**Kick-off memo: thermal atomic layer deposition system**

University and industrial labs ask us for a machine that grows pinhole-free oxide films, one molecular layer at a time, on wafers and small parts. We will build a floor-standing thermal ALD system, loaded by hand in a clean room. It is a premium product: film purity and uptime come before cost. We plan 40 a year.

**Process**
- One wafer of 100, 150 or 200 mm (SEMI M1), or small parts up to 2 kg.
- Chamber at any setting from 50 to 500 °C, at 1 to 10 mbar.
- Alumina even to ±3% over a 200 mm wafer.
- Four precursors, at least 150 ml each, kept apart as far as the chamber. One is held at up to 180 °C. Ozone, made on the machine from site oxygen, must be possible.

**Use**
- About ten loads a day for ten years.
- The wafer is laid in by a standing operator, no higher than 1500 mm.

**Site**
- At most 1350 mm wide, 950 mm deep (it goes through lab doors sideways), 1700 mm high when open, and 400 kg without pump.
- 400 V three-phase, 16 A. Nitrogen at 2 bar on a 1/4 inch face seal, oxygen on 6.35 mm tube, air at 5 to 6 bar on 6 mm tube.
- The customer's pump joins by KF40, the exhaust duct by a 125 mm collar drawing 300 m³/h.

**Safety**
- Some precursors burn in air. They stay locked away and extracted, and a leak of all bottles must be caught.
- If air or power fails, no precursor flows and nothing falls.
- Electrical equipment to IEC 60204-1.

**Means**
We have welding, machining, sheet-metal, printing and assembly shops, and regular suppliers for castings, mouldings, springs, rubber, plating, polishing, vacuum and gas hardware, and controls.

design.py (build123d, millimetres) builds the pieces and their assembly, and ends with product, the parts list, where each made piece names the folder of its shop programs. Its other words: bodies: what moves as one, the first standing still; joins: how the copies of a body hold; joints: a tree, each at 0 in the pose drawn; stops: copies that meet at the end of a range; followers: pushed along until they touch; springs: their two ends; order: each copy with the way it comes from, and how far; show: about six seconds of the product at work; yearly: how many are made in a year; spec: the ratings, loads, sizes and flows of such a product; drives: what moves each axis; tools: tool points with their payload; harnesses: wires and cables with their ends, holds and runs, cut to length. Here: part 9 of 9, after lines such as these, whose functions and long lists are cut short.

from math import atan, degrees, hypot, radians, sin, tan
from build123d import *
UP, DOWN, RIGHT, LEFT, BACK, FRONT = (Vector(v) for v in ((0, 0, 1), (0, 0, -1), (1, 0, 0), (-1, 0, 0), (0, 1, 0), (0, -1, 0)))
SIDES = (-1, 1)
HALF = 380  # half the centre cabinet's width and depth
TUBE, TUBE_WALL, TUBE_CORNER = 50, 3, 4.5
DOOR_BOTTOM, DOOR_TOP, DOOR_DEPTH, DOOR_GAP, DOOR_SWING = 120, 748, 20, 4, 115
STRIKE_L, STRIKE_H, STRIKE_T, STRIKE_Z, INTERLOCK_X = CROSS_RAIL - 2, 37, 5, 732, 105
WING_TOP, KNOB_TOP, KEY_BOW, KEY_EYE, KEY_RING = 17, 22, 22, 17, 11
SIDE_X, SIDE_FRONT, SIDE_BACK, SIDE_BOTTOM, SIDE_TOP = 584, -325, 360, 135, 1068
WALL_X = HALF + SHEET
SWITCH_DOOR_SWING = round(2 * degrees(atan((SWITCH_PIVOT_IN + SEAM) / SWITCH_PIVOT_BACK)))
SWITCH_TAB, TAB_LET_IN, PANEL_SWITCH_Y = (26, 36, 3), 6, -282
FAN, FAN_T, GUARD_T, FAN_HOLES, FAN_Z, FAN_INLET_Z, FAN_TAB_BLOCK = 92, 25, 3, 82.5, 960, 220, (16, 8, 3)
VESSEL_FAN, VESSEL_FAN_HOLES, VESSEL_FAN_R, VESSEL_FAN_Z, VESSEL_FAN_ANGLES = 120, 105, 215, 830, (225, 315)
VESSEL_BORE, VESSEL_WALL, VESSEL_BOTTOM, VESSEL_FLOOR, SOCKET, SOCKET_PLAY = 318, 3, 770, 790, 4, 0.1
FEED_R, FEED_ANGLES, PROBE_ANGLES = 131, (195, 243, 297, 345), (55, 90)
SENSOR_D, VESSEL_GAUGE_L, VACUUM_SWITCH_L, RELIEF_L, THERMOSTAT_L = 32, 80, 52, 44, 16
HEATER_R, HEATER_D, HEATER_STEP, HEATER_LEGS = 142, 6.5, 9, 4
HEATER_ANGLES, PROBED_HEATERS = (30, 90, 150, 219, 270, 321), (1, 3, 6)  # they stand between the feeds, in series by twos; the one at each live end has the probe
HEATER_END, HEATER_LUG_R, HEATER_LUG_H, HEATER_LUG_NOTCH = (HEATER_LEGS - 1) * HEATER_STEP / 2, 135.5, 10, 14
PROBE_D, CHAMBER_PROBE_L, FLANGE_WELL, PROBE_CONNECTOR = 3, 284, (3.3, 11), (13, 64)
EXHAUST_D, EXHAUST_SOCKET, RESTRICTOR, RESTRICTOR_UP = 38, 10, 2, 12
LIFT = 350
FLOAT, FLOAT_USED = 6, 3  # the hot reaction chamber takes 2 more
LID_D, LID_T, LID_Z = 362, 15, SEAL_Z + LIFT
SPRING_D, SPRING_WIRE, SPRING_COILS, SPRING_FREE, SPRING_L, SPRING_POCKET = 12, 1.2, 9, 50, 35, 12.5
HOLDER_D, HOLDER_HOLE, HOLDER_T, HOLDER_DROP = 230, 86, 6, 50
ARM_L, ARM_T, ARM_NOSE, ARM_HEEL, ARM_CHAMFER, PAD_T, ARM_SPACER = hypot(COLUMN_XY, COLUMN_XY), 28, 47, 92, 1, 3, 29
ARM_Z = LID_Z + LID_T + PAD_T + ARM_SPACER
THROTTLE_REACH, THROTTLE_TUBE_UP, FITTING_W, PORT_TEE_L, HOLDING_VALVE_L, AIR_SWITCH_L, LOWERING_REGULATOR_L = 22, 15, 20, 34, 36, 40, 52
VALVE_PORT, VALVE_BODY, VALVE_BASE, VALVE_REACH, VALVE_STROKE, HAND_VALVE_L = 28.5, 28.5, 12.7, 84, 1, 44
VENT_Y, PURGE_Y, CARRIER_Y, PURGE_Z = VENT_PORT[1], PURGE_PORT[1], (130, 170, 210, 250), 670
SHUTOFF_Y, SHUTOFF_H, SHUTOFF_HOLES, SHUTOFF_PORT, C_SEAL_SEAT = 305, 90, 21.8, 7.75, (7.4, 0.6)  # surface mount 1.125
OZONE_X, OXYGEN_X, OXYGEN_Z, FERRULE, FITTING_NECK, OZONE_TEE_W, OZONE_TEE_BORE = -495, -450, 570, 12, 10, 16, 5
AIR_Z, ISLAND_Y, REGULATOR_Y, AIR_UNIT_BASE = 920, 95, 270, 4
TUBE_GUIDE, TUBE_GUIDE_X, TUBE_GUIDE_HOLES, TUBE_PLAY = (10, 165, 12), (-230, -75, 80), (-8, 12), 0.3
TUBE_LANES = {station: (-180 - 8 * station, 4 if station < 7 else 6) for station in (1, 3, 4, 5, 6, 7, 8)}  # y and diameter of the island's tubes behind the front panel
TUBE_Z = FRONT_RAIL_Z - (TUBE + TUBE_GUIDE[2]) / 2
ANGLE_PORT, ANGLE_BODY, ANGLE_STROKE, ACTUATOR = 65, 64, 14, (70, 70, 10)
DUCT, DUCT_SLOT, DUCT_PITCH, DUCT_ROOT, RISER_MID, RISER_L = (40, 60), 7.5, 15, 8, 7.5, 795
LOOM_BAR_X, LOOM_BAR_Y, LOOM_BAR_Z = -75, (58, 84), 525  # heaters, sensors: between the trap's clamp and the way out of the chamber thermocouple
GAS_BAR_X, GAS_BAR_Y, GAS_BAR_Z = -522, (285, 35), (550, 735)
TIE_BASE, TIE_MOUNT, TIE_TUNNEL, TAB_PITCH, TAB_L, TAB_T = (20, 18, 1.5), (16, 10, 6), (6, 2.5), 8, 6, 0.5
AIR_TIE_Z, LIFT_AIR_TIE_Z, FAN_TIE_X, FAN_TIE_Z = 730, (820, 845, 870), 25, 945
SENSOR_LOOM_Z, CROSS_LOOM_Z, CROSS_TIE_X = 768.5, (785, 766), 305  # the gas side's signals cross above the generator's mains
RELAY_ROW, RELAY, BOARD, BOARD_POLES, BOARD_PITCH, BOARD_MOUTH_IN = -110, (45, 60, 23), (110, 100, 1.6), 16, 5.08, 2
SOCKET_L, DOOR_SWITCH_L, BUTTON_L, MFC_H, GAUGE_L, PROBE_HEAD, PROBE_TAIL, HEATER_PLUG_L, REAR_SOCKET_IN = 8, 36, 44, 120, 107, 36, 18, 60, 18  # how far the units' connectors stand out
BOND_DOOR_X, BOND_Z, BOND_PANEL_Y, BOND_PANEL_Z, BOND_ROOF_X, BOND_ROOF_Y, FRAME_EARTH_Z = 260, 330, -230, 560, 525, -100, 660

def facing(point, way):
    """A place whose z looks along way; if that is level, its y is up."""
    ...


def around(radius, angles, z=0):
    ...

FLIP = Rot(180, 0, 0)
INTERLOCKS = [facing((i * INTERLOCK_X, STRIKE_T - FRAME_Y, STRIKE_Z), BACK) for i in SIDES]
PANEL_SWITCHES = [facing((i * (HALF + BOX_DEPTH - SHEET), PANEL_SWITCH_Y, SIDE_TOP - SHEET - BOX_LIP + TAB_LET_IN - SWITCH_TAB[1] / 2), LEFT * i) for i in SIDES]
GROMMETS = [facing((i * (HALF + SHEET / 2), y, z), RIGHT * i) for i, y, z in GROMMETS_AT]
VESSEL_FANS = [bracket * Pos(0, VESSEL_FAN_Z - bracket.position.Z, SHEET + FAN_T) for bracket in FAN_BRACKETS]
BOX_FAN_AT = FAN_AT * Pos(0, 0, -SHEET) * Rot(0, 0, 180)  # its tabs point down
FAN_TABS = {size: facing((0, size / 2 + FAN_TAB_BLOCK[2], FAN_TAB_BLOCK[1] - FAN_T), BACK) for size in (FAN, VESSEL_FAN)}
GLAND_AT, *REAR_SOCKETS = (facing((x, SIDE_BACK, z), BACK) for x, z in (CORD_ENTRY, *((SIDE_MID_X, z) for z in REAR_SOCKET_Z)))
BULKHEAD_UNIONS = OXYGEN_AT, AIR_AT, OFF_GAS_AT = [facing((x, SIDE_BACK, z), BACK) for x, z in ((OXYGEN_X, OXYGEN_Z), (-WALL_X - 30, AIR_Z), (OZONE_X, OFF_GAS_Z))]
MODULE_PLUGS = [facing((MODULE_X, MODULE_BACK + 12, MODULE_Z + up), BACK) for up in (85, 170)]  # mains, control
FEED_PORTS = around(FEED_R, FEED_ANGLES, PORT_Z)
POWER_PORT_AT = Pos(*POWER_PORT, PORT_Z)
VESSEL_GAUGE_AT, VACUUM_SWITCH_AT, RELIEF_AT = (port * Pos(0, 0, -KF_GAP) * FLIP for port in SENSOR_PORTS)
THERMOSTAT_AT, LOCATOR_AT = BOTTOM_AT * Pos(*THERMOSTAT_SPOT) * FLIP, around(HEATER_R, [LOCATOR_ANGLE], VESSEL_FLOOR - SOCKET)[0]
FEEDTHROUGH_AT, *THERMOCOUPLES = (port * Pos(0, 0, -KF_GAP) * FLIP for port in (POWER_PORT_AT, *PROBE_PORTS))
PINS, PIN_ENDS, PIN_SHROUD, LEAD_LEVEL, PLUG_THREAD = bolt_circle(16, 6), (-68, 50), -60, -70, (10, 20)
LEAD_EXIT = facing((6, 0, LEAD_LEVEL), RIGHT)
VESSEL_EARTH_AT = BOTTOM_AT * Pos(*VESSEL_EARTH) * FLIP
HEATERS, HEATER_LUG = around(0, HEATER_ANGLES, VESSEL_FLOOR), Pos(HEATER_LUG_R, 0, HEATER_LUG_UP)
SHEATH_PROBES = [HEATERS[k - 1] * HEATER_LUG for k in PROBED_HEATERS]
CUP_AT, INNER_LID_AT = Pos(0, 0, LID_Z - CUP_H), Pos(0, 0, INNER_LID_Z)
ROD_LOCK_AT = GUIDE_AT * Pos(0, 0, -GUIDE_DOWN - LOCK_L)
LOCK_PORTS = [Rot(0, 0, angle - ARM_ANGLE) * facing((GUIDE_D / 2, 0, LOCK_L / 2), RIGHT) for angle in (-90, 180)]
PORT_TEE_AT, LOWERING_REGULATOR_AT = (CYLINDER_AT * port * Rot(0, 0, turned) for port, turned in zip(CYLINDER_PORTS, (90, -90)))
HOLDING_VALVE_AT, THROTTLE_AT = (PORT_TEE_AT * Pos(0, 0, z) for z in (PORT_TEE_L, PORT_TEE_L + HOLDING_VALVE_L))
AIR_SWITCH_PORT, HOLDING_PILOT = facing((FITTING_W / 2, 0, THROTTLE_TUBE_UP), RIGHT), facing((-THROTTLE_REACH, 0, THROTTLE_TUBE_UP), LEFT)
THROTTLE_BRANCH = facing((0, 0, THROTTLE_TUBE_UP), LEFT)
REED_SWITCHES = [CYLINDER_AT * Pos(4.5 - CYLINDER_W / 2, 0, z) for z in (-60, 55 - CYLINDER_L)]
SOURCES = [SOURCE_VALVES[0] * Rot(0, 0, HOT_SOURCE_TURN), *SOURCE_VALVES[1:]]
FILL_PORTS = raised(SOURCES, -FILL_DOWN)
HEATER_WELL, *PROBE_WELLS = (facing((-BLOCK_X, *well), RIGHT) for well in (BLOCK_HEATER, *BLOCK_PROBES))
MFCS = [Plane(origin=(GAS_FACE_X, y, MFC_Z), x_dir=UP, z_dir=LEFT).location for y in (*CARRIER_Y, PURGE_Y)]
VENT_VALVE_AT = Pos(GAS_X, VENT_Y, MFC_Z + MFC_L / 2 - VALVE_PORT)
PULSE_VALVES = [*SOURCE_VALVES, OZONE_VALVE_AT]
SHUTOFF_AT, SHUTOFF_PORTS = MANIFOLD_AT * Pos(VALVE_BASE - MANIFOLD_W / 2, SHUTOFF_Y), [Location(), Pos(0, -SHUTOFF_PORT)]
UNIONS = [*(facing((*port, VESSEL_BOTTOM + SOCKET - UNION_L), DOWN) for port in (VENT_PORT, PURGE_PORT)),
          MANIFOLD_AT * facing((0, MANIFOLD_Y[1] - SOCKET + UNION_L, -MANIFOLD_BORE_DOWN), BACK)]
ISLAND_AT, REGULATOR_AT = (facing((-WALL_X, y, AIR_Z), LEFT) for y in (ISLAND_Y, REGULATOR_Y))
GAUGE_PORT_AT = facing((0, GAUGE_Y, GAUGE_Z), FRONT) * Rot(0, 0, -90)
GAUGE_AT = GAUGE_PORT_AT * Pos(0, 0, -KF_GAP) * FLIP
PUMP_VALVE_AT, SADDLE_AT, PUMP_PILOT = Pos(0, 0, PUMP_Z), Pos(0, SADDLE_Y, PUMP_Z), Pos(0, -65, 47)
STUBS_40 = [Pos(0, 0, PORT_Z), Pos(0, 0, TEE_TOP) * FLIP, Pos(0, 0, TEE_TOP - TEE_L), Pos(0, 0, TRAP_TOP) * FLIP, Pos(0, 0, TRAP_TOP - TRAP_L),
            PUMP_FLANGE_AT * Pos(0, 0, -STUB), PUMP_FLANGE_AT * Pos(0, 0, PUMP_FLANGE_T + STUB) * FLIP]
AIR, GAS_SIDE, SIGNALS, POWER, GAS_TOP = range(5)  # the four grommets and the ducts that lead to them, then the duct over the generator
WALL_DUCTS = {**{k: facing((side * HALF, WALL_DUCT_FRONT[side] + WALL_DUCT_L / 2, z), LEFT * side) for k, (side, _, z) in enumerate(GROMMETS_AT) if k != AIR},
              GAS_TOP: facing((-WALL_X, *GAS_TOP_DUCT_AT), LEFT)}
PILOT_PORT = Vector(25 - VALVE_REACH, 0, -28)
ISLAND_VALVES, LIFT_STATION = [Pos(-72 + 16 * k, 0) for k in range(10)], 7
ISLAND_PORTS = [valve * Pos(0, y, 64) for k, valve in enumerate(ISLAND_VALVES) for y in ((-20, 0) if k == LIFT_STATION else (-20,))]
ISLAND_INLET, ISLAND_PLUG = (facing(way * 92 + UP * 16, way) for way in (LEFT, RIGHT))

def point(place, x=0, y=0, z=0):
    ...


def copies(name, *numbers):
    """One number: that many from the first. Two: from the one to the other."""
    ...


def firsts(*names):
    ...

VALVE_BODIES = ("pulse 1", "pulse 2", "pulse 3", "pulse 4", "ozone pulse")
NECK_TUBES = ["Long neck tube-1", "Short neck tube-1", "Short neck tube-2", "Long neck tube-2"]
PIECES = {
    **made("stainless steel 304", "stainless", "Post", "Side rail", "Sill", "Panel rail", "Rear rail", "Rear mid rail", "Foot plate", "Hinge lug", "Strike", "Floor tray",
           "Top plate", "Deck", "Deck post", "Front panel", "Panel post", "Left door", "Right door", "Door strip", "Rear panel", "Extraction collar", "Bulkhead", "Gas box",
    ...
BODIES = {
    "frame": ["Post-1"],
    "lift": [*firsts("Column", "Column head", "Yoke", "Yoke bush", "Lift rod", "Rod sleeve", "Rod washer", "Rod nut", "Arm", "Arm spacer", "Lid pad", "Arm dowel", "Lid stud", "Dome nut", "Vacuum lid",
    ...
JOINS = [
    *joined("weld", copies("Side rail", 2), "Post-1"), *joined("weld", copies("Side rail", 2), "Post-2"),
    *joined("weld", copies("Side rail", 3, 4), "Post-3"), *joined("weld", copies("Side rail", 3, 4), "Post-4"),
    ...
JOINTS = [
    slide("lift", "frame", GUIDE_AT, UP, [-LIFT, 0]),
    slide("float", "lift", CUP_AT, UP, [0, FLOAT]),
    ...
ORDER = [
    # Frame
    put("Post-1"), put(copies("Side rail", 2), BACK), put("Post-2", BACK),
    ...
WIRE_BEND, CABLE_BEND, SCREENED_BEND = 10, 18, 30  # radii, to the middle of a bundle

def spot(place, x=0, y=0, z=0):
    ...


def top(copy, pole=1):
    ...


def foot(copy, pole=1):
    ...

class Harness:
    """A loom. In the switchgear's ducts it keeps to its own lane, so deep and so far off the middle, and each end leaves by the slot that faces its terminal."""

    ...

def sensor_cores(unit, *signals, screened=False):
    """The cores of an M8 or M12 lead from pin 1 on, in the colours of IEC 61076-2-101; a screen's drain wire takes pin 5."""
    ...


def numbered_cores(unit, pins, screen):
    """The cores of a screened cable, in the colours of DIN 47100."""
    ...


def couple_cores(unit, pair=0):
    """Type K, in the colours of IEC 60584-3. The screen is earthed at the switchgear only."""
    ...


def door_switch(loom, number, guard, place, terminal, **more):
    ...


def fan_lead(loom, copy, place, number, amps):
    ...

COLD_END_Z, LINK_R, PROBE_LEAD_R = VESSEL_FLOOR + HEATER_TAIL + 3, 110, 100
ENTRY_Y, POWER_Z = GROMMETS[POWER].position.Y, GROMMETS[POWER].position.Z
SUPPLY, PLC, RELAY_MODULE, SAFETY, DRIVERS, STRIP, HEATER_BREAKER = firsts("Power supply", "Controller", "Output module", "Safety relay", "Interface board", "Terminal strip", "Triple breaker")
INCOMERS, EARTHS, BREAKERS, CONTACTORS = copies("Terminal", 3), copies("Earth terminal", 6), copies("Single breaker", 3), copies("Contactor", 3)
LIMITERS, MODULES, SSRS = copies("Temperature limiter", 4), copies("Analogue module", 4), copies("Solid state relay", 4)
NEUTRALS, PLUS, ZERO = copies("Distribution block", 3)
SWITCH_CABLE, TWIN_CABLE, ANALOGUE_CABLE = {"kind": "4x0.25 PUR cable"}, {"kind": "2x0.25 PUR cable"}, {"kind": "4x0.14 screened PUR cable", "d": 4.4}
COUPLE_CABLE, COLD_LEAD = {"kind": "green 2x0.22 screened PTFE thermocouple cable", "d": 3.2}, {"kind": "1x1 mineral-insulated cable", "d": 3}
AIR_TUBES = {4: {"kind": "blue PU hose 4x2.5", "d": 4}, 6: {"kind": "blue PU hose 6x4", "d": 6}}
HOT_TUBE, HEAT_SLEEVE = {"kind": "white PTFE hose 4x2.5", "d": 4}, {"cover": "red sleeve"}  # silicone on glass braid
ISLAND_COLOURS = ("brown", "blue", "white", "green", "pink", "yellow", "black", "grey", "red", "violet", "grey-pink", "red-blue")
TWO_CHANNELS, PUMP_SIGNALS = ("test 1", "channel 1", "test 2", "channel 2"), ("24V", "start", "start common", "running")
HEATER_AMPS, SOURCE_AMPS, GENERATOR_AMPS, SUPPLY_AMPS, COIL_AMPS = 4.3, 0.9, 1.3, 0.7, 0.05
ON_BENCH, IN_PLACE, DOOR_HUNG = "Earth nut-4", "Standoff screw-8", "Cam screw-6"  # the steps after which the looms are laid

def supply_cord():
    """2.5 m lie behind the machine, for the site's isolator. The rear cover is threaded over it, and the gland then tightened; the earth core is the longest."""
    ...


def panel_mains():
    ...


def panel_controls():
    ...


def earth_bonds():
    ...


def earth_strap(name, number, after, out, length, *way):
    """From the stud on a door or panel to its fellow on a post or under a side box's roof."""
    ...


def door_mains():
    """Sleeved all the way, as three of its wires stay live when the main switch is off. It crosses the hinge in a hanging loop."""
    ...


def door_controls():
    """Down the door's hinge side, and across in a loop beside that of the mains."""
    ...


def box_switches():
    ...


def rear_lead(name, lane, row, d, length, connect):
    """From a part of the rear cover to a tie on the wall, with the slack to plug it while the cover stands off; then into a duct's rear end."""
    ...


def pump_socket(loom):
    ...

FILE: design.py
def screen_socket(loom):
    end = loom.plug("Rear socket-2", "M12 5", REAR_SOCKETS[1] * FLIP, REAR_SOCKET_IN + SOCKET_L, exit=UP, keyed="B-coded")
    loom.cable({"kind": "2x2x0.14 screened twisted-pair cable", "d": 4.4}, end, foot(PLC, 24), numbered_cores("display", {3: "0V", 1: "24V", 2: "RS-485 A", 4: "RS-485 B"}, 5), 0.4)
    return end


def heater_loom():
    """Silicone and PTFE wires in a heat sleeve, on their own bar, duct and grommet."""
    loom, y = Harness("Heaters", IN_PLACE, 30, -9), LOOM_BAR_Y[0]
    chamber = loom.plug("Feedthrough-1", "M23 6", FEEDTHROUGH_AT, HEATER_PLUG_L, drawn="Heater plug-1", amps=15)
    source, earth = loom.plug("Cartridge heater-1", "lead", SOURCES[0] * HEATER_WELL * FLIP, PROBE_TAIL, pitch=2), loom.ring("Earth screw-2", VESSEL_EARTH_AT, RIGHT)
    bar = [loom.lace(f"bar {k}", "Loom bar-1", (x, y, LOOM_BAR_Z), RIGHT, UP, d) for k, (x, d) in enumerate(((-45, 5), (70, 5), (200, 11.5), (300, 11.5)), 1)]
    wall, front, entry = loom.tie("heaters", 11.5), loom.tie("heaters at grommet", 11.5), loom.hold("riser", loom.riser(POWER_Z) + FRONT * 20, BACK)
    loom.free(source, 75, bar[0], **HEAT_SLEEVE)
    loom.free(chamber, 235, (100, 35, 570), bar[2], **HEAT_SLEEVE)
    loom.free(earth, 275, (155, 66, 740), (155, y, 580), bar[2])
    loom.straight(*bar, **HEAT_SLEEVE)
    loom.free(bar[-1], 125, wall, **HEAT_SLEEVE)
    loom.dressed(wall, HEAT_SLEEVE, (loom.places[wall].X, y, POWER_Z), front)
    loom.dressed(front, HEAT_SLEEVE, (loom.places[front].X, ENTRY_Y, POWER_Z), (loom.x, ENTRY_Y, POWER_Z), entry)
    loom.into_riser(POWER_Z, entry)
    for k, (live, neutral) in enumerate(HEATER_PINS, 1):
        loom.wire(f"heaters {k}", top(SSRS[k - 1], 2), f"{chamber}.{live}", "1.5 mm2 silicone black", HEATER_AMPS)
        loom.wire("N", top(NEUTRALS, 3 + k), f"{chamber}.{neutral}", "1.5 mm2 silicone light blue", HEATER_AMPS)
    loom.wire("source heater", top(SSRS[3], 2), f"{source}.1", "0.75 mm2 PTFE black", SOURCE_AMPS)
    loom.wire("N", top(NEUTRALS, 8), f"{source}.2", "0.75 mm2 PTFE light blue", SOURCE_AMPS)
    loom.wire("PE", top(EARTHS[3]), f"{source}.3", "0.75 mm2 PTFE green-yellow")
    loom.wire("PE", top(EARTHS[4]), f"{earth}.1", "2.5 mm2 silicone green-yellow")
    return loom.listed()


def generator_mains():
    """Through the gas side's grommet and ducts, under the screened signals, and in by the power grommet."""
    loom, y, z = Harness("Generator mains", IN_PLACE, 41, -9), ENTRY_Y - 10, POWER_Z + 13
    plug, strip = loom.plug("Generator case-1", "C13", MODULE_PLUGS[0], row=RIGHT), loom.strip(loom.riser(z) + FRONT * 15, BACK)
    wall, left, right = (loom.tie(f"generator {name}", 6.3) for name in ("at grommet", "left", "right"))
    loom.free(plug, 175, (-450, 40, 735), spot(GROMMETS[GAS_SIDE], 0, -12, 15), wall)
    loom.dressed(wall, (loom.places[wall].X, loom.places[left].Y, CROSS_LOOM_Z[1]), left)
    loom.dressed(left, right)
    loom.free(right, 205, (HALF - 8, y, z), (loom.x - 20, y, z), strip)
    loom.into_riser(z, strip)
    cores = (("generator L", "L", "brown", foot(BREAKERS[1]), GENERATOR_AMPS), ("N", "N", "blue", top(NEUTRALS, 3), GENERATOR_AMPS), ("PE", "PE", "green-yellow", top(EARTHS[2]), 0))
    loom.cables.append({"kind": "3x1 cable", "from": plug, "to": strip, "cores": [[net, pin, str(k), colour, amps] for k, (net, pin, colour, _, amps) in enumerate(cores, 1)]})
    for k, (net, _, colour, terminal, amps) in enumerate(cores, 1):
        loom.wire(net, f"strip.{k}", terminal, f"1 mm2 {colour}", amps)
    return loom.listed()


def gas_side_loom():
    """From the gas box along the left wall and behind the front panel, where fans, door switches and thermostat join it."""
    loom = Harness("Gas side", IN_PLACE, 49, 0, SCREENED_BEND)
    y, level = GAS_BAR_Y[1], CROSS_LOOM_Z[0]
    grommet = loom.hold("grommet", (-WALL_X - 40, y, level), RIGHT)

    # Flow controllers, from the rear, and the generator
    channels = [foot(module, pole) for module in MODULES for pole in (1, 11)]
    units = sorted(range(len(MFCS)), key=lambda k: -MFCS[k].position.Y)
    stations = [*(((GAS_BAR_X, MFCS[k].position.Y - 45, GAS_BAR_Z[0]), FRONT) for k in units[:-1]), *(((GAS_BAR_X, y, GAS_BAR_Z[0] + up), UP) for up in (70, 155))]
    bar = [loom.lace(f"bar {k}", "Gas loom bar-1", *station, LEFT, d) for k, (station, d) in enumerate(zip(stations, (4.6, 8, 9.6, 11, 12.4, 12.4)), 1)]
    for k, tie, length in zip(units, bar, (100, 100, 100, 100, 160)):
        plug = loom.plug(f"Flow controller case-{k + 1}", "M12 5", MFCS[k], MFC_H + SOCKET_L, exit=UP, keyed="numbered, and tied at its own unit")
        loom.cable(ANALOGUE_CABLE, plug, channels[k], sensor_cores(f"flow {k + 1}", "24V", "set", "0V", "actual", screened=True), 0.17)
        loom.free(plug, length, tie)
    loom.straight(*bar[:4])
    loom.straight(*bar[4:])
    loom.free(bar[3], 100, bar[4])
    loom.free(bar[5], 155, grommet)
    generator = loom.plug("Generator case-1", "D-sub 9", MODULE_PLUGS[1], row=RIGHT)
    loom.cable(ANALOGUE_CABLE, generator, channels[len(MFCS)], numbered_cores("ozone", {1: "0V", 2: "24V", 3: "set", 4: "actual"}, 5))
    loom.free(generator, 66, grommet)

    # Valve island and left panel
    island, wall = loom.plug("Valve island-1", "M12 12", ISLAND_AT * ISLAND_PLUG, exit=DOWN), loom.tie("island", 9)
    nets = ["precursor 24V", "+24V", *(f"OUT{k}" for k in range(len(SSRS) + 1, BOARD_POLES - 1))]
    loom.cable({"kind": "12x0.14 PUR cable"}, island, foot(STRIP), [(net, pin, colour) for pin, (net, colour) in enumerate(zip(nets, ISLAND_COLOURS), 1)], 5 * COIL_AMPS)
    loom.free(island, 66, wall, 125, (-WALL_X - 55, y - 35, level + 25), grommet)
    panel, (x, slot, z) = door_switch(loom, 2, "left panel", PANEL_SWITCHES[0], top(SAFETY, 9)), spot(WALL_DUCTS[GAS_TOP], 5 * DUCT_PITCH, -5, 30)
    high = loom.places[panel].Z
    loom.dressed(panel, (x, PANEL_SWITCH_Y, high), (x, slot, high), (x, slot, z), (x, -34, z), (x, -34, AIR_Z - 10), loom.places[wall] + UP * 28, wall)

    # Behind the front panel
    wall, left, right = (loom.tie(f"gas side {name}", d) for name, d in (("at grommet", 16), ("left", 19.5), ("right", 19.5)))
    front, joining = loom.places[left].Y, {-CROSS_TIE_X + 20: (left,)}
    loom.dressed(grommet, (loom.places[wall].X, y, level), wall)
    loom.dressed(wall, (loom.places[wall].X, front, level), left)
    for k, (i, side, number) in enumerate(zip(SIDES, ("left", "right"), (5, 1)), 1):
        fan, tie = fan_lead(loom, f"Vessel fan-{k}", VESSEL_FANS[k - 1] * FAN_TABS[VESSEL_FAN], k, 0.2), loom.tie(f"{side} fan", 4)
        held, along, slot = loom.places[tie], Vector(loom.holds[tie]["along"]), i * 12 * DUCT_PITCH
        loom.dressed(fan, held - along * FAN_TIE_X, tie)
        joining[slot] = (tie, held + along * 20, (slot, front, level + 70))
        switch = door_switch(loom, number, f"{side} door", INTERLOCKS[k - 1], top(SAFETY, 4 * k - 3), exit=UP)
        joining[i * INTERLOCK_X] = (switch,)
    thermostat, tie = loom.plug("Vessel thermostat-1", "spade 4.8", THERMOSTAT_AT, THERMOSTAT_L, row=RIGHT, pitch=TAB_PITCH), loom.tie("thermostat", 4.2)
    loom.cable({"kind": "white 2x0.5 PTFE cable"}, thermostat, top(SAFETY, 17), [("thermostat test", 1, "brown"), ("thermostat cool", 2, "white")])
    loom.free(thermostat, 180, (135, -100, 720), (185, -85, 765), tie)
    loom.free(tie, 215, (262, -170, 795), (262, -250, 790), right)
    loom.dressed(*loom.gather([(Vector(x, front, level), [joining[x]]) for x in sorted(joining)], RIGHT)[0], right)
    loom.into_riser(loom.level(1), right, (HALF - TUBE, front, level), (HALF - 12, ENTRY_Y - 4, level), (loom.x, ENTRY_Y - 4, loom.level(1)))
    return loom.listed()


def sensor_loom():
    """All that reads the reactor drops onto the rear bar, clear of the yoke, and goes up the right wall."""
    loom, y = Harness("Reactor sensors", IN_PLACE, 34, -9, SCREENED_BEND), LOOM_BAR_Y[1]
    level, inputs = loom.level(1), iter([top(module, pole) for module in MODULES for pole in ((1, 11) if module == MODULES[0] else (2, 12))])
    bar = [loom.lace(f"bar {k}", "Loom bar-2", (x, y, LOOM_BAR_Z), RIGHT, UP, d) for k, (x, d) in enumerate(((-35, 9), (75, 10.5), (140, 15), (210, 16), (300, 17)), 1)]
    leg = loom.lace("leg", "Loom bar-2", (LOOM_BAR_X, y, 420), UP, LEFT, 3.2)
    reeds, wall, trunk, front = loom.tie("reeds", 5), *(loom.tie(name, 17) for name in ("sensors", "sensors at duct", "sensors at grommet"))
    loom.straight(*bar)
    loom.free(bar[-1], 125, wall, 190, trunk)
    loom.free(reeds, 155, trunk)
    loom.dressed(trunk, front)
    loom.into_riser(level, front, (loom.places[front].X, ENTRY_Y + 4, level), (loom.x, ENTRY_Y + 4, level))

    # Pressures
    plug = loom.plug("Vessel gauge-1", "M12 5", VESSEL_GAUGE_AT, VESSEL_GAUGE_L, keyed="A-coded")
    loom.cable({"kind": "white 4x0.14 screened PTFE cable", "d": 4}, plug, next(inputs), sensor_cores("vessel gauge", "24V", "common", "0V", "signal", screened=True), 0.05)
    loom.free(plug, 115, bar[1])
    plug = loom.plug("Gauge-1", "D-sub 9", GAUGE_AT, GAUGE_L + SOCKET_L, row=UP)
    loom.cable(ANALOGUE_CABLE, plug, next(inputs), numbered_cores("exhaust gauge", {9: "0V", 4: "24V", 1: "signal", 8: "common"}, 7), 0.05)
    loom.free(plug, 310, (40, 235, 580), (130, 120, 550), bar[3])
    plug = loom.plug("Vacuum switch-1", "M12 4", VACUUM_SWITCH_AT, VACUUM_SWITCH_L, keyed="B-coded")
    loom.cable({"kind": "white 4x0.25 PTFE cable", "d": 4}, plug, top(SAFETY, 13), sensor_cores("vacuum", *TWO_CHANNELS))
    loom.free(plug, 160, bar[0])
    plug = loom.plug("Lift pressure switch-1", "M8 4", PORT_TEE_AT * AIR_SWITCH_PORT, AIR_SWITCH_L + SOCKET_L, exit=(RIGHT + FRONT).normalized())
    loom.cable(SWITCH_CABLE, plug, top(PLC, 7), sensor_cores("lift air", "24V", "low", "0V", "high"))
    loom.free(plug, 64, bar[4])

    # Temperatures: of each duplex probe, one element goes to the controller and one to a limiter
    plug = loom.plug("Probe feedthrough-1", "push-pull 18", THERMOCOUPLES[1], PROBE_HEAD)
    for k, limiter in enumerate(LIMITERS[:3]):
        loom.cable(COUPLE_CABLE, plug, next(inputs), couple_cores(f"sheath {k + 1}", 2 * k))
        loom.cable(COUPLE_CABLE, plug, top(limiter), couple_cores(f"sheath limit {k + 1}", 2 * k + 1))
    loom.free(plug, 215, (45, 122, 625), (85, 95, 565), bar[2], cover="ties")
    plug = loom.plug("Chamber thermocouple-1", "push-pull 3", THERMOCOUPLES[0], PROBE_HEAD)
    loom.cable(COUPLE_CABLE, plug, next(inputs), couple_cores("chamber"))
    loom.free(plug, 170, bar[2])
    bottle, block = (loom.plug(f"Block thermocouple-{k}", "lead", SOURCES[0] * well * FLIP, PROBE_TAIL, pitch=0.8) for k, well in enumerate(PROBE_WELLS, 1))
    loom.cable(COUPLE_CABLE, bottle, next(inputs), couple_cores("bottle"))
    loom.cable(COUPLE_CABLE, block, next(inputs), couple_cores("block"))
    loom.cable(COUPLE_CABLE, block, top(LIMITERS[3]), couple_cores("block limit", 1))
    loom.free(bottle, 120, leg, 165, (LOOM_BAR_X - 8, y, LOOM_BAR_Z), bar[0])
    loom.free(block, 105, bar[0])

    # The reed switches' leads lie in the cylinder's slot, and leave it behind the cylinder
    for k, (reed, name, out) in enumerate(zip(REED_SWITCHES, ("lift down", "lift up"), (UP, DOWN)), 1):
        x, y, z = spot(reed, -2.5)
        end = loom.end(f"Reed switch-{k}", f"Reed switch-{k}", "lead", Vector(x, y, z) + out * 14, out, pitch=1)
        loom.cable({"kind": "2x0.14 PUR cable", "d": 2.8}, end, top(PLC, 8 + 4 * k), [(f"{name} 24V", 1, "brown"), (name, 2, "blue")])
        leaves = Vector(x, y, level) - out * 35
        loom.dressed(end, leaves, leaves + (-14, 14, 0) + out * 25, (x + 20, y + 48, level), (loom.places[reeds].X, y + 48, level), reeds)
    return loom.listed()


def air_supply():
    loom = Harness("Air supply", "Tube guide screw-6")
    inlet, island = loom.plug("Air inlet-1", "fitting", AIR_AT * FLIP, 2 * FERRULE, after="@gas rear"), loom.plug("Valve island-1", "fitting", ISLAND_AT * ISLAND_INLET)
    before, behind = (loom.end(name, "Air regulator-1", "fitting", spot(REGULATOR_AT, 23 * i, 0, 30), FRONT * i) for name, i in zip(("regulator in", "regulator out"), SIDES))
    for start, length, end in ((inlet, 43, before), (behind, 64, island)):
        loom.free(start, length, end)
        loom.cables.append({**AIR_TUBES[6], "from": start, "to": end})
    return loom.listed()


def island_port(loom, port):
    return loom.plug("Valve island-1", "fitting", ISLAND_AT * ISLAND_PORTS[port], name=f"port {port + 1}")


def air_tube(loom, port, copy, place, z=0, kind=AIR_TUBES[4]):
    """A tube from a port of the island to a push-in fitting."""
    end = loom.plug(copy, "fitting", place, z)
    loom.cables.append({**kind, "from": island_port(loom, port), "to": end})
    return end


def gas_box_air():
    """The nitrogen and vent valves' tubes are tied inside the lacing bar."""
    loom, y, z = Harness("Gas box air", "Tube guide screw-6"), GAS_BAR_Y[1], GAS_BAR_Z[0]
    ozone, nitrogen, vent = air_tube(loom, 0, "Pulse valve-5", PILOTS[4]), air_tube(loom, 9, "Nitrogen valve-1", SHUTOFF_AT, SHUTOFF_H), air_tube(loom, 10, "Vent valve-1", PILOTS[5])
    upper, lower = (loom.lace(f"upright {k}", "Gas loom bar-1", (GAS_BAR_X, y, z + up), DOWN, BACK, 9) for k, up in enumerate((135, 50), 1))
    near, far = (loom.lace(f"level {k}", "Gas loom bar-1", (GAS_BAR_X, y + back, z), BACK, RIGHT, 4) for k, back in enumerate((70, 190), 1))
    loom.free(island_port(loom, 0), 385, (-490, 200, 860), (-490, 295, 660), ozone)
    loom.free(island_port(loom, 9), 260, upper)
    loom.free(island_port(loom, 10), 255, (-495, 52, 800), upper)
    loom.drawn_through(upper, lower)
    loom.free(lower, 210, (GAS_BAR_X + 12, VENT_Y, z), (GAS_BAR_X + 14, VENT_Y, 470), (-485, VENT_Y, 450), vent)
    loom.free(lower, 95, near)
    loom.drawn_through(near, far)
    loom.free(far, 190, (-470, 270, 540), (-420, 300, 520), nitrogen)
    return loom.listed()


def source_air():
    """One bundle through the air grommet and along the left wall, then side by side through the guides behind the front panel."""
    loom = Harness("Source space air", "Tube guide screw-6")
    grommet, first, second = loom.hold("grommet", spot(GROMMETS[AIR], z=25), RIGHT), loom.tie("air at grommet", 16), loom.tie("air in front", 15)
    for port, length in zip(range(1, 9), (200, 195, 190, 190, 190, 190, 195, 215)):
        loom.free(island_port(loom, port), length, grommet)
    loom.free(grommet, 140, (-362, 88, 748), (-356, 50, 735), first)
    loom.drawn_through(first, second)
    loom.free(first, 300, (-320, -40, 700), (-230, -34, 575), air_tube(loom, 2, "Pulse valve-1", PILOTS[0], kind=HOT_TUBE))
    last = {}
    for (port, (y, _)), count, length in zip(TUBE_LANES.items(), (3, 1, 2, 3, 2, 3, 3), (180, 190, 195, 200, 205, 210, 215)):
        guides = [loom.hold(f"guide {k} for port {port + 1}", (x, y, TUBE_Z), RIGHT, by=f"Tube guide-{k}") for k, x in enumerate(TUBE_GUIDE_X[:count], 1)]
        loom.free(second, length, guides[0])
        loom.drawn_through(*guides)
        last[port] = guides[-1]
    loom.free(last[3], 270, (-160, -195, 700), (-135, -145, 595), air_tube(loom, 3, "Pulse valve-2", PILOTS[1]))
    loom.free(last[4], 280, (0, -205, 700), (0, -150, 595), air_tube(loom, 4, "Pulse valve-3", PILOTS[2]))
    loom.free(last[5], 345, (130, -205, 700), (95, -80, 570), air_tube(loom, 5, "Pulse valve-4", PILOTS[3]))
    loom.free(last[6], 525, (-12, -222, 700), (-6, -140, 480), (0, -85, 370), air_tube(loom, 6, "Pump valve-1", PUMP_VALVE_AT * PUMP_PILOT))

    # The lift's three tubes go on along the right wall; the lock's air also opens the holding valve
    for port, copy, place, reach, (before, behind), way in (
            (LIFT_STATION, "Throttle-1", THROTTLE_AT * THROTTLE_BRANCH, THROTTLE_REACH, (420, 355), (250, 50, 780)),
            (1, "Rod lock-1", ROD_LOCK_AT * LOCK_PORTS[0], 0, (415, 310), (250, 80, 835)),
            (LIFT_STATION + 1, "Lowering regulator-1", LOWERING_REGULATOR_AT * THROTTLE_BRANCH, THROTTLE_REACH, (460, 325), (280, 70, 910))):
        y, d = TUBE_LANES[port]
        tie = loom.tie(f"{copy[:-2].lower()} air", d)
        loom.free(last[port], before, (260, y, TUBE_Z), (340, -150, loom.places[tie].Z - 10), tie, behind, way, air_tube(loom, port, copy, place, reach, AIR_TUBES[d]))
    lock, pilot = loom.plug("Rod lock-1", "fitting", ROD_LOCK_AT * LOCK_PORTS[1], name="lock out"), loom.plug("Holding valve-1", "fitting", HOLDING_VALVE_AT * HOLDING_PILOT)
    loom.free(lock, 280, (140, 205, 800), (200, 115, 700), pilot)
    loom.cables.append({**AIR_TUBES[4], "from": lock, "to": pilot})
    return loom.listed()


def cold_leads():
    """The heaters' own leads, bent to lie under the floor shields: from a socket on a pin to each heater, and from one heater of a pair to the other."""
    loom = Harness("Heater cold leads", "Lead socket-6")

    def laid(radius, angle):
        return spot(*around(radius, [angle], COLD_END_Z))

    def cold_end(number, side, clear):
        at = laid(HEATER_R, HEATER_ANGLES[number - 1] + side * HEATER_END)
        way = (clear - at).normalized()
        return loom.end(f"Heater-{number} {'end' if side > 0 else 'start'}", f"Heater-{number}", "lead", at + way * HEATER_D / 2, way)

    def lead(net, start, *way):
        loom.dressed(start, *way)
        loom.cables.append({**COLD_LEAD, "from": start, "to": way[-1], "cores": [[net, "1", "1", "bare", HEATER_AMPS]]})

    for pair, pins in enumerate(HEATER_PINS, 1):
        first, second = 2 * pair - 1, 2 * pair
        for number, side, pin in zip((first, second), SIDES, sorted(pins, reverse=True)):
            outlet, way = FEEDTHROUGH_AT * PINS[pin - 1] * LEAD_EXIT, [laid(*corner) for corner in COLD_LEAD_WAYS[number - 1]]
            lead(f"heaters {pair}" if pin == pins[0] else "N", loom.plug(f"Lead socket-{pin}", "lead", outlet), spot(outlet, z=11), *way, cold_end(number, side, way[-1]))
        near, far = laid(LINK_R, HEATER_ANGLES[first - 1] + 2), laid(LINK_R, HEATER_ANGLES[second - 1] - 2)
        lead(f"heaters {pair} link", cold_end(first, 1, near), near, far, cold_end(second, -1, far))
    return loom.listed()


def probe_leads():
    """The sheath thermocouples' own leads: down through the floor shields' notches, and round the vessel's floor to the feedthrough."""
    loom, last = Harness("Sheath probe leads", "Lead socket-6"), PROBE_ANGLES[1]
    for k, (probe, heater) in enumerate(zip(SHEATH_PROBES, PROBED_HEATERS), 1):
        first, level = HEATER_ANGLES[heater - 1], VESSEL_FLOOR + 2 * k
        turned = (last - first + 180) % 360 - 180
        steps = round(abs(turned) / 20)
        start = loom.plug(f"Sheath thermocouple-{k}", "lead", probe * FLIP, PROBE_TAIL)
        end = loom.end(f"connector {k}", "Probe feedthrough-1", "lead", (0, FEED_R - PROBE_CONNECTOR[0] / 2, level), FRONT)
        loom.dressed(start, *map(spot, around(HEATER_LUG_R, [first], level) + around(PROBE_LEAD_R, [first + turned * n / steps for n in range(steps + 1)], level)), end)
        loom.cables.append({"kind": "mineral-insulated duplex thermocouple cable", "d": 1.5, "from": start, "to": end})
    return loom.listed()


HEATER_PINS = ((6, 5), (4, 3), (1, 2))  # the feedthrough's live and neutral pin of each pair
COLD_LEAD_WAYS = (  # for each heater: radius and angle of its lead's corners
    [(132, 26)], [(82, 55), (85, 80), (110, 92)], [(50, 15), (40, 60), (110, 148)], [(70, 330), (75, 290), (75, 250), (110, 221)],
    [(92, 335), (92, 310), (92, 280), (110, 268)], [(112, 0), (100, 340), (112, 320)])
PILOTS = [valve * facing(PILOT_PORT, DOWN) for valve in (*PULSE_VALVES, VENT_VALVE_AT)]
HARNESSES = [
    cold_leads(), probe_leads(), panel_mains(), panel_controls(), earth_bonds(), heater_loom(), generator_mains(), sensor_loom(), gas_side_loom(), box_switches(),
    air_supply(), gas_box_air(), source_air(), door_mains(), door_controls(), supply_cord(),
    rear_lead("pump", (48, 9), 4, 4.8, 165, pump_socket), rear_lead("screen", (54, -13), 1, 4, 230, screen_socket),
    rear_lead("box fan", (36, 9), 1, 4, 130, lambda loom: fan_lead(loom, "Fan-1", BOX_FAN_AT * FAN_TABS[FAN], 3, 0.1)),
    *(earth_strap(f"{side} door", k, f"Pivot screw-{k}", DOWN, 260, (i * 295, -335, BOND_Z - 115)) for k, (i, side) in enumerate(zip(SIDES, ("Left", "Right")), 1)),
    *(earth_strap(f"{side} panel", k + 2, f"Foam strip-{2 * k}", BACK, 650, (i * 560, BOND_ROOF_Y - 20, BOND_PANEL_Z - 15), (i * 540, BOND_ROOF_Y + 40, 750))
      for k, (i, side) in enumerate(zip(SIDES, ("Left", "Right")), 1)),
]

product = {
    "name": "Atomic layer deposition system",
    "yearly": 40,

    "pieces": PIECES,
    "bodies": BODIES,
    "joins": JOINS,
    "joints": JOINTS,
    "stops": [
        {"joint": "lift", "at": -LIFT, "between": firsts("Vacuum lid", "Vessel flange")}, {"joint": "lift", "at": 0, "between": firsts("Lift rod", "Lift cylinder")},
        {"joint": "float", "at": 0, "between": firsts("Hanger stem", "Hanger cup")}, {"joint": "float", "at": FLOAT, "between": firsts("Hanger stem", "Vacuum lid")},
        {"joint": "left door", "at": 0, "between": firsts("Door strip", "Buffer")}, {"joint": "left door", "at": DOOR_SWING, "between": firsts("Left door", "Post")},
        {"joint": "right door", "at": 0, "between": firsts("Right door", "Door strip")}, {"joint": "right door", "at": DOOR_SWING, "between": ["Right door-1", "Post-3"]},
        {"joint": "switch door", "at": 0, "between": firsts("Switch door", "Keeper")},
        {"joint": "switch door", "at": SWITCH_DOOR_SWING, "between": firsts("Switch door", "Electrical front cover")},
    ],
    "followers": [{"joint": "float", "between": firsts("Reaction lid", "Reaction flange"), "toward": -1}],
    "springs": [{"copy": "Hanger spring-1", "from": ["lift", [0, 0, LID_Z]], "to": ["float", [0, 0, LID_Z - SPRING_L]]}],
    "drives": [  # rated at 5 bar, peak at 6; the lift's cylinder pulls
        {"joint": "lift", "by": firsts("Lift cylinder", "Lift rod"), "rated": 825, "peak": 990, "speed": 70, "brake": True},
        *({"joint": body, "by": [f"Pulse valve-{k}", f"Pulse stem-{k}"], "rated": 250, "peak": 300, "speed": 100} for k, body in enumerate(VALVE_BODIES, 1)),
        {"joint": "vent", "by": firsts("Vent valve", "Vent stem"), "rated": 250, "peak": 300, "speed": 100},
        {"joint": "nitrogen valve", "by": firsts("Nitrogen valve", "Nitrogen stem"), "rated": 180, "peak": 215, "speed": 100},
        {"joint": "pump valve", "by": firsts("Pump valve", "Pump poppet"), "rated": 600, "peak": 780, "speed": 50},
    ],
    "tools": [{"on": "Holder-1", "at": point(INNER_LID_AT, z=HOLDER_T - HOLDER_DROP), "payload_kg": 2}],
    "harnesses": HARNESSES,
    "order": ORDER,
    "show": [
        {"move": {"lift": -LIFT}, "seconds": 2},
        {"move": {"pump valve": ANGLE_STROKE, "nitrogen valve": VALVE_STROKE}, "seconds": 0.3},
        *({"move": {body: lift}, "seconds": 0.1} for body in VALVE_BODIES for lift in (VALVE_STROKE, 0)),
        {"move": {"pump valve": 0, "vent": VALVE_STROKE}, "seconds": 0.3},
        {"move": {"lift": 0, "vent": 0, "nitrogen valve": 0}, "seconds": 2},
        {"move": {"door lock": 90}, "seconds": 0.3},
        {"move": {"right door": 100}, "seconds": 0.7},
        {"move": {"left door": 100}, "seconds": 0.7},
    ],
    "spec": {
        "grams": 350000,
        "size": [2 * SIDE_X + KNOB_TOP + WING_TOP, None, ARM_Z + ARM_T + 16],
        "volts": 400, "watts": 3650, "wafer": 200, "range_c": [50, 500], "mbar": 1, "bake_c": 150, "bar": 6,
        "hot": {**dict.fromkeys(copies("Heater", len(HEATERS)), 700), "Cartridge heater-1": 225, "Feedthrough-1": 120},  # the feedthrough takes the vessel bottom's temperature
        "work": [{"drive": "lift", "by": "fluid", "out": "lift", "travel": LIFT, "newtons": 20, "rated": 825}],  # the payload, on top of the lift's own 330 N
        # 2 bar as far as the flow controllers, then vacuum: vessel and exhaust bear their 1 bar from outside
        "flows": [{"of": "nitrogen", "bar": 1, "in": point(UNIONS[2], z=-3), "out": point(STUBS_40[6], z=6), "bore": RESTRICTOR,
                   "open": {"lift": -LIFT, "pump valve": ANGLE_STROKE, "nitrogen valve": VALVE_STROKE}, "shut": {"lift": -LIFT, "pump valve": 0, "nitrogen valve": 0}}],
        "meets": ["trimethylaluminium", "water", "O3", "N2"],
        "vacuum": firsts("Vessel flange", "Vessel shell", "Vessel bottom", "Vacuum lid", "Tee tube", "Trap shell", "Trap lid", "Trap floor"),
        "wetted": [*firsts("Reaction flange", "Reaction bowl", "Exhaust tube", "Reaction lid", "Distributor", "Holder"), *copies("Feed tube", 4), *copies("Bottle", 4), *NECK_TUBES,
                   *copies("Distributor screw", 3), *copies("Holder post", 4), *copies("Holder screw", 4)],
        "mates": [
            ["KF40 stub-7", "KF40 flange", point(STUBS_40[6]), list(BACK)],
            ["KF40 stub-1", "KF40 flange", point(STUBS_40[0]), list(DOWN)],
            ["KF25 stub-1", "KF25 flange", point(POWER_PORT_AT), list(DOWN)],
            ["KF16 stub-7", "KF16 flange", point(GAUGE_PORT_AT), list(BACK)],
            ["KF16 stub-2", "KF16 flange", point(FEED_PORTS[1]), list(DOWN)],
            ["Gas union-3", "face seal 1/4 male", point(UNIONS[2]), list(BACK)],
            ["Bottle union-2", "face seal 1/2 male", point(FILL_PORTS[1]), list(UP)],
            ["Manifold-1", "surface mount 1.125 base", point(SHUTOFF_AT), list(UP)],
            ["Holder-1", "wafer pocket 200"],
        ],
    },
}
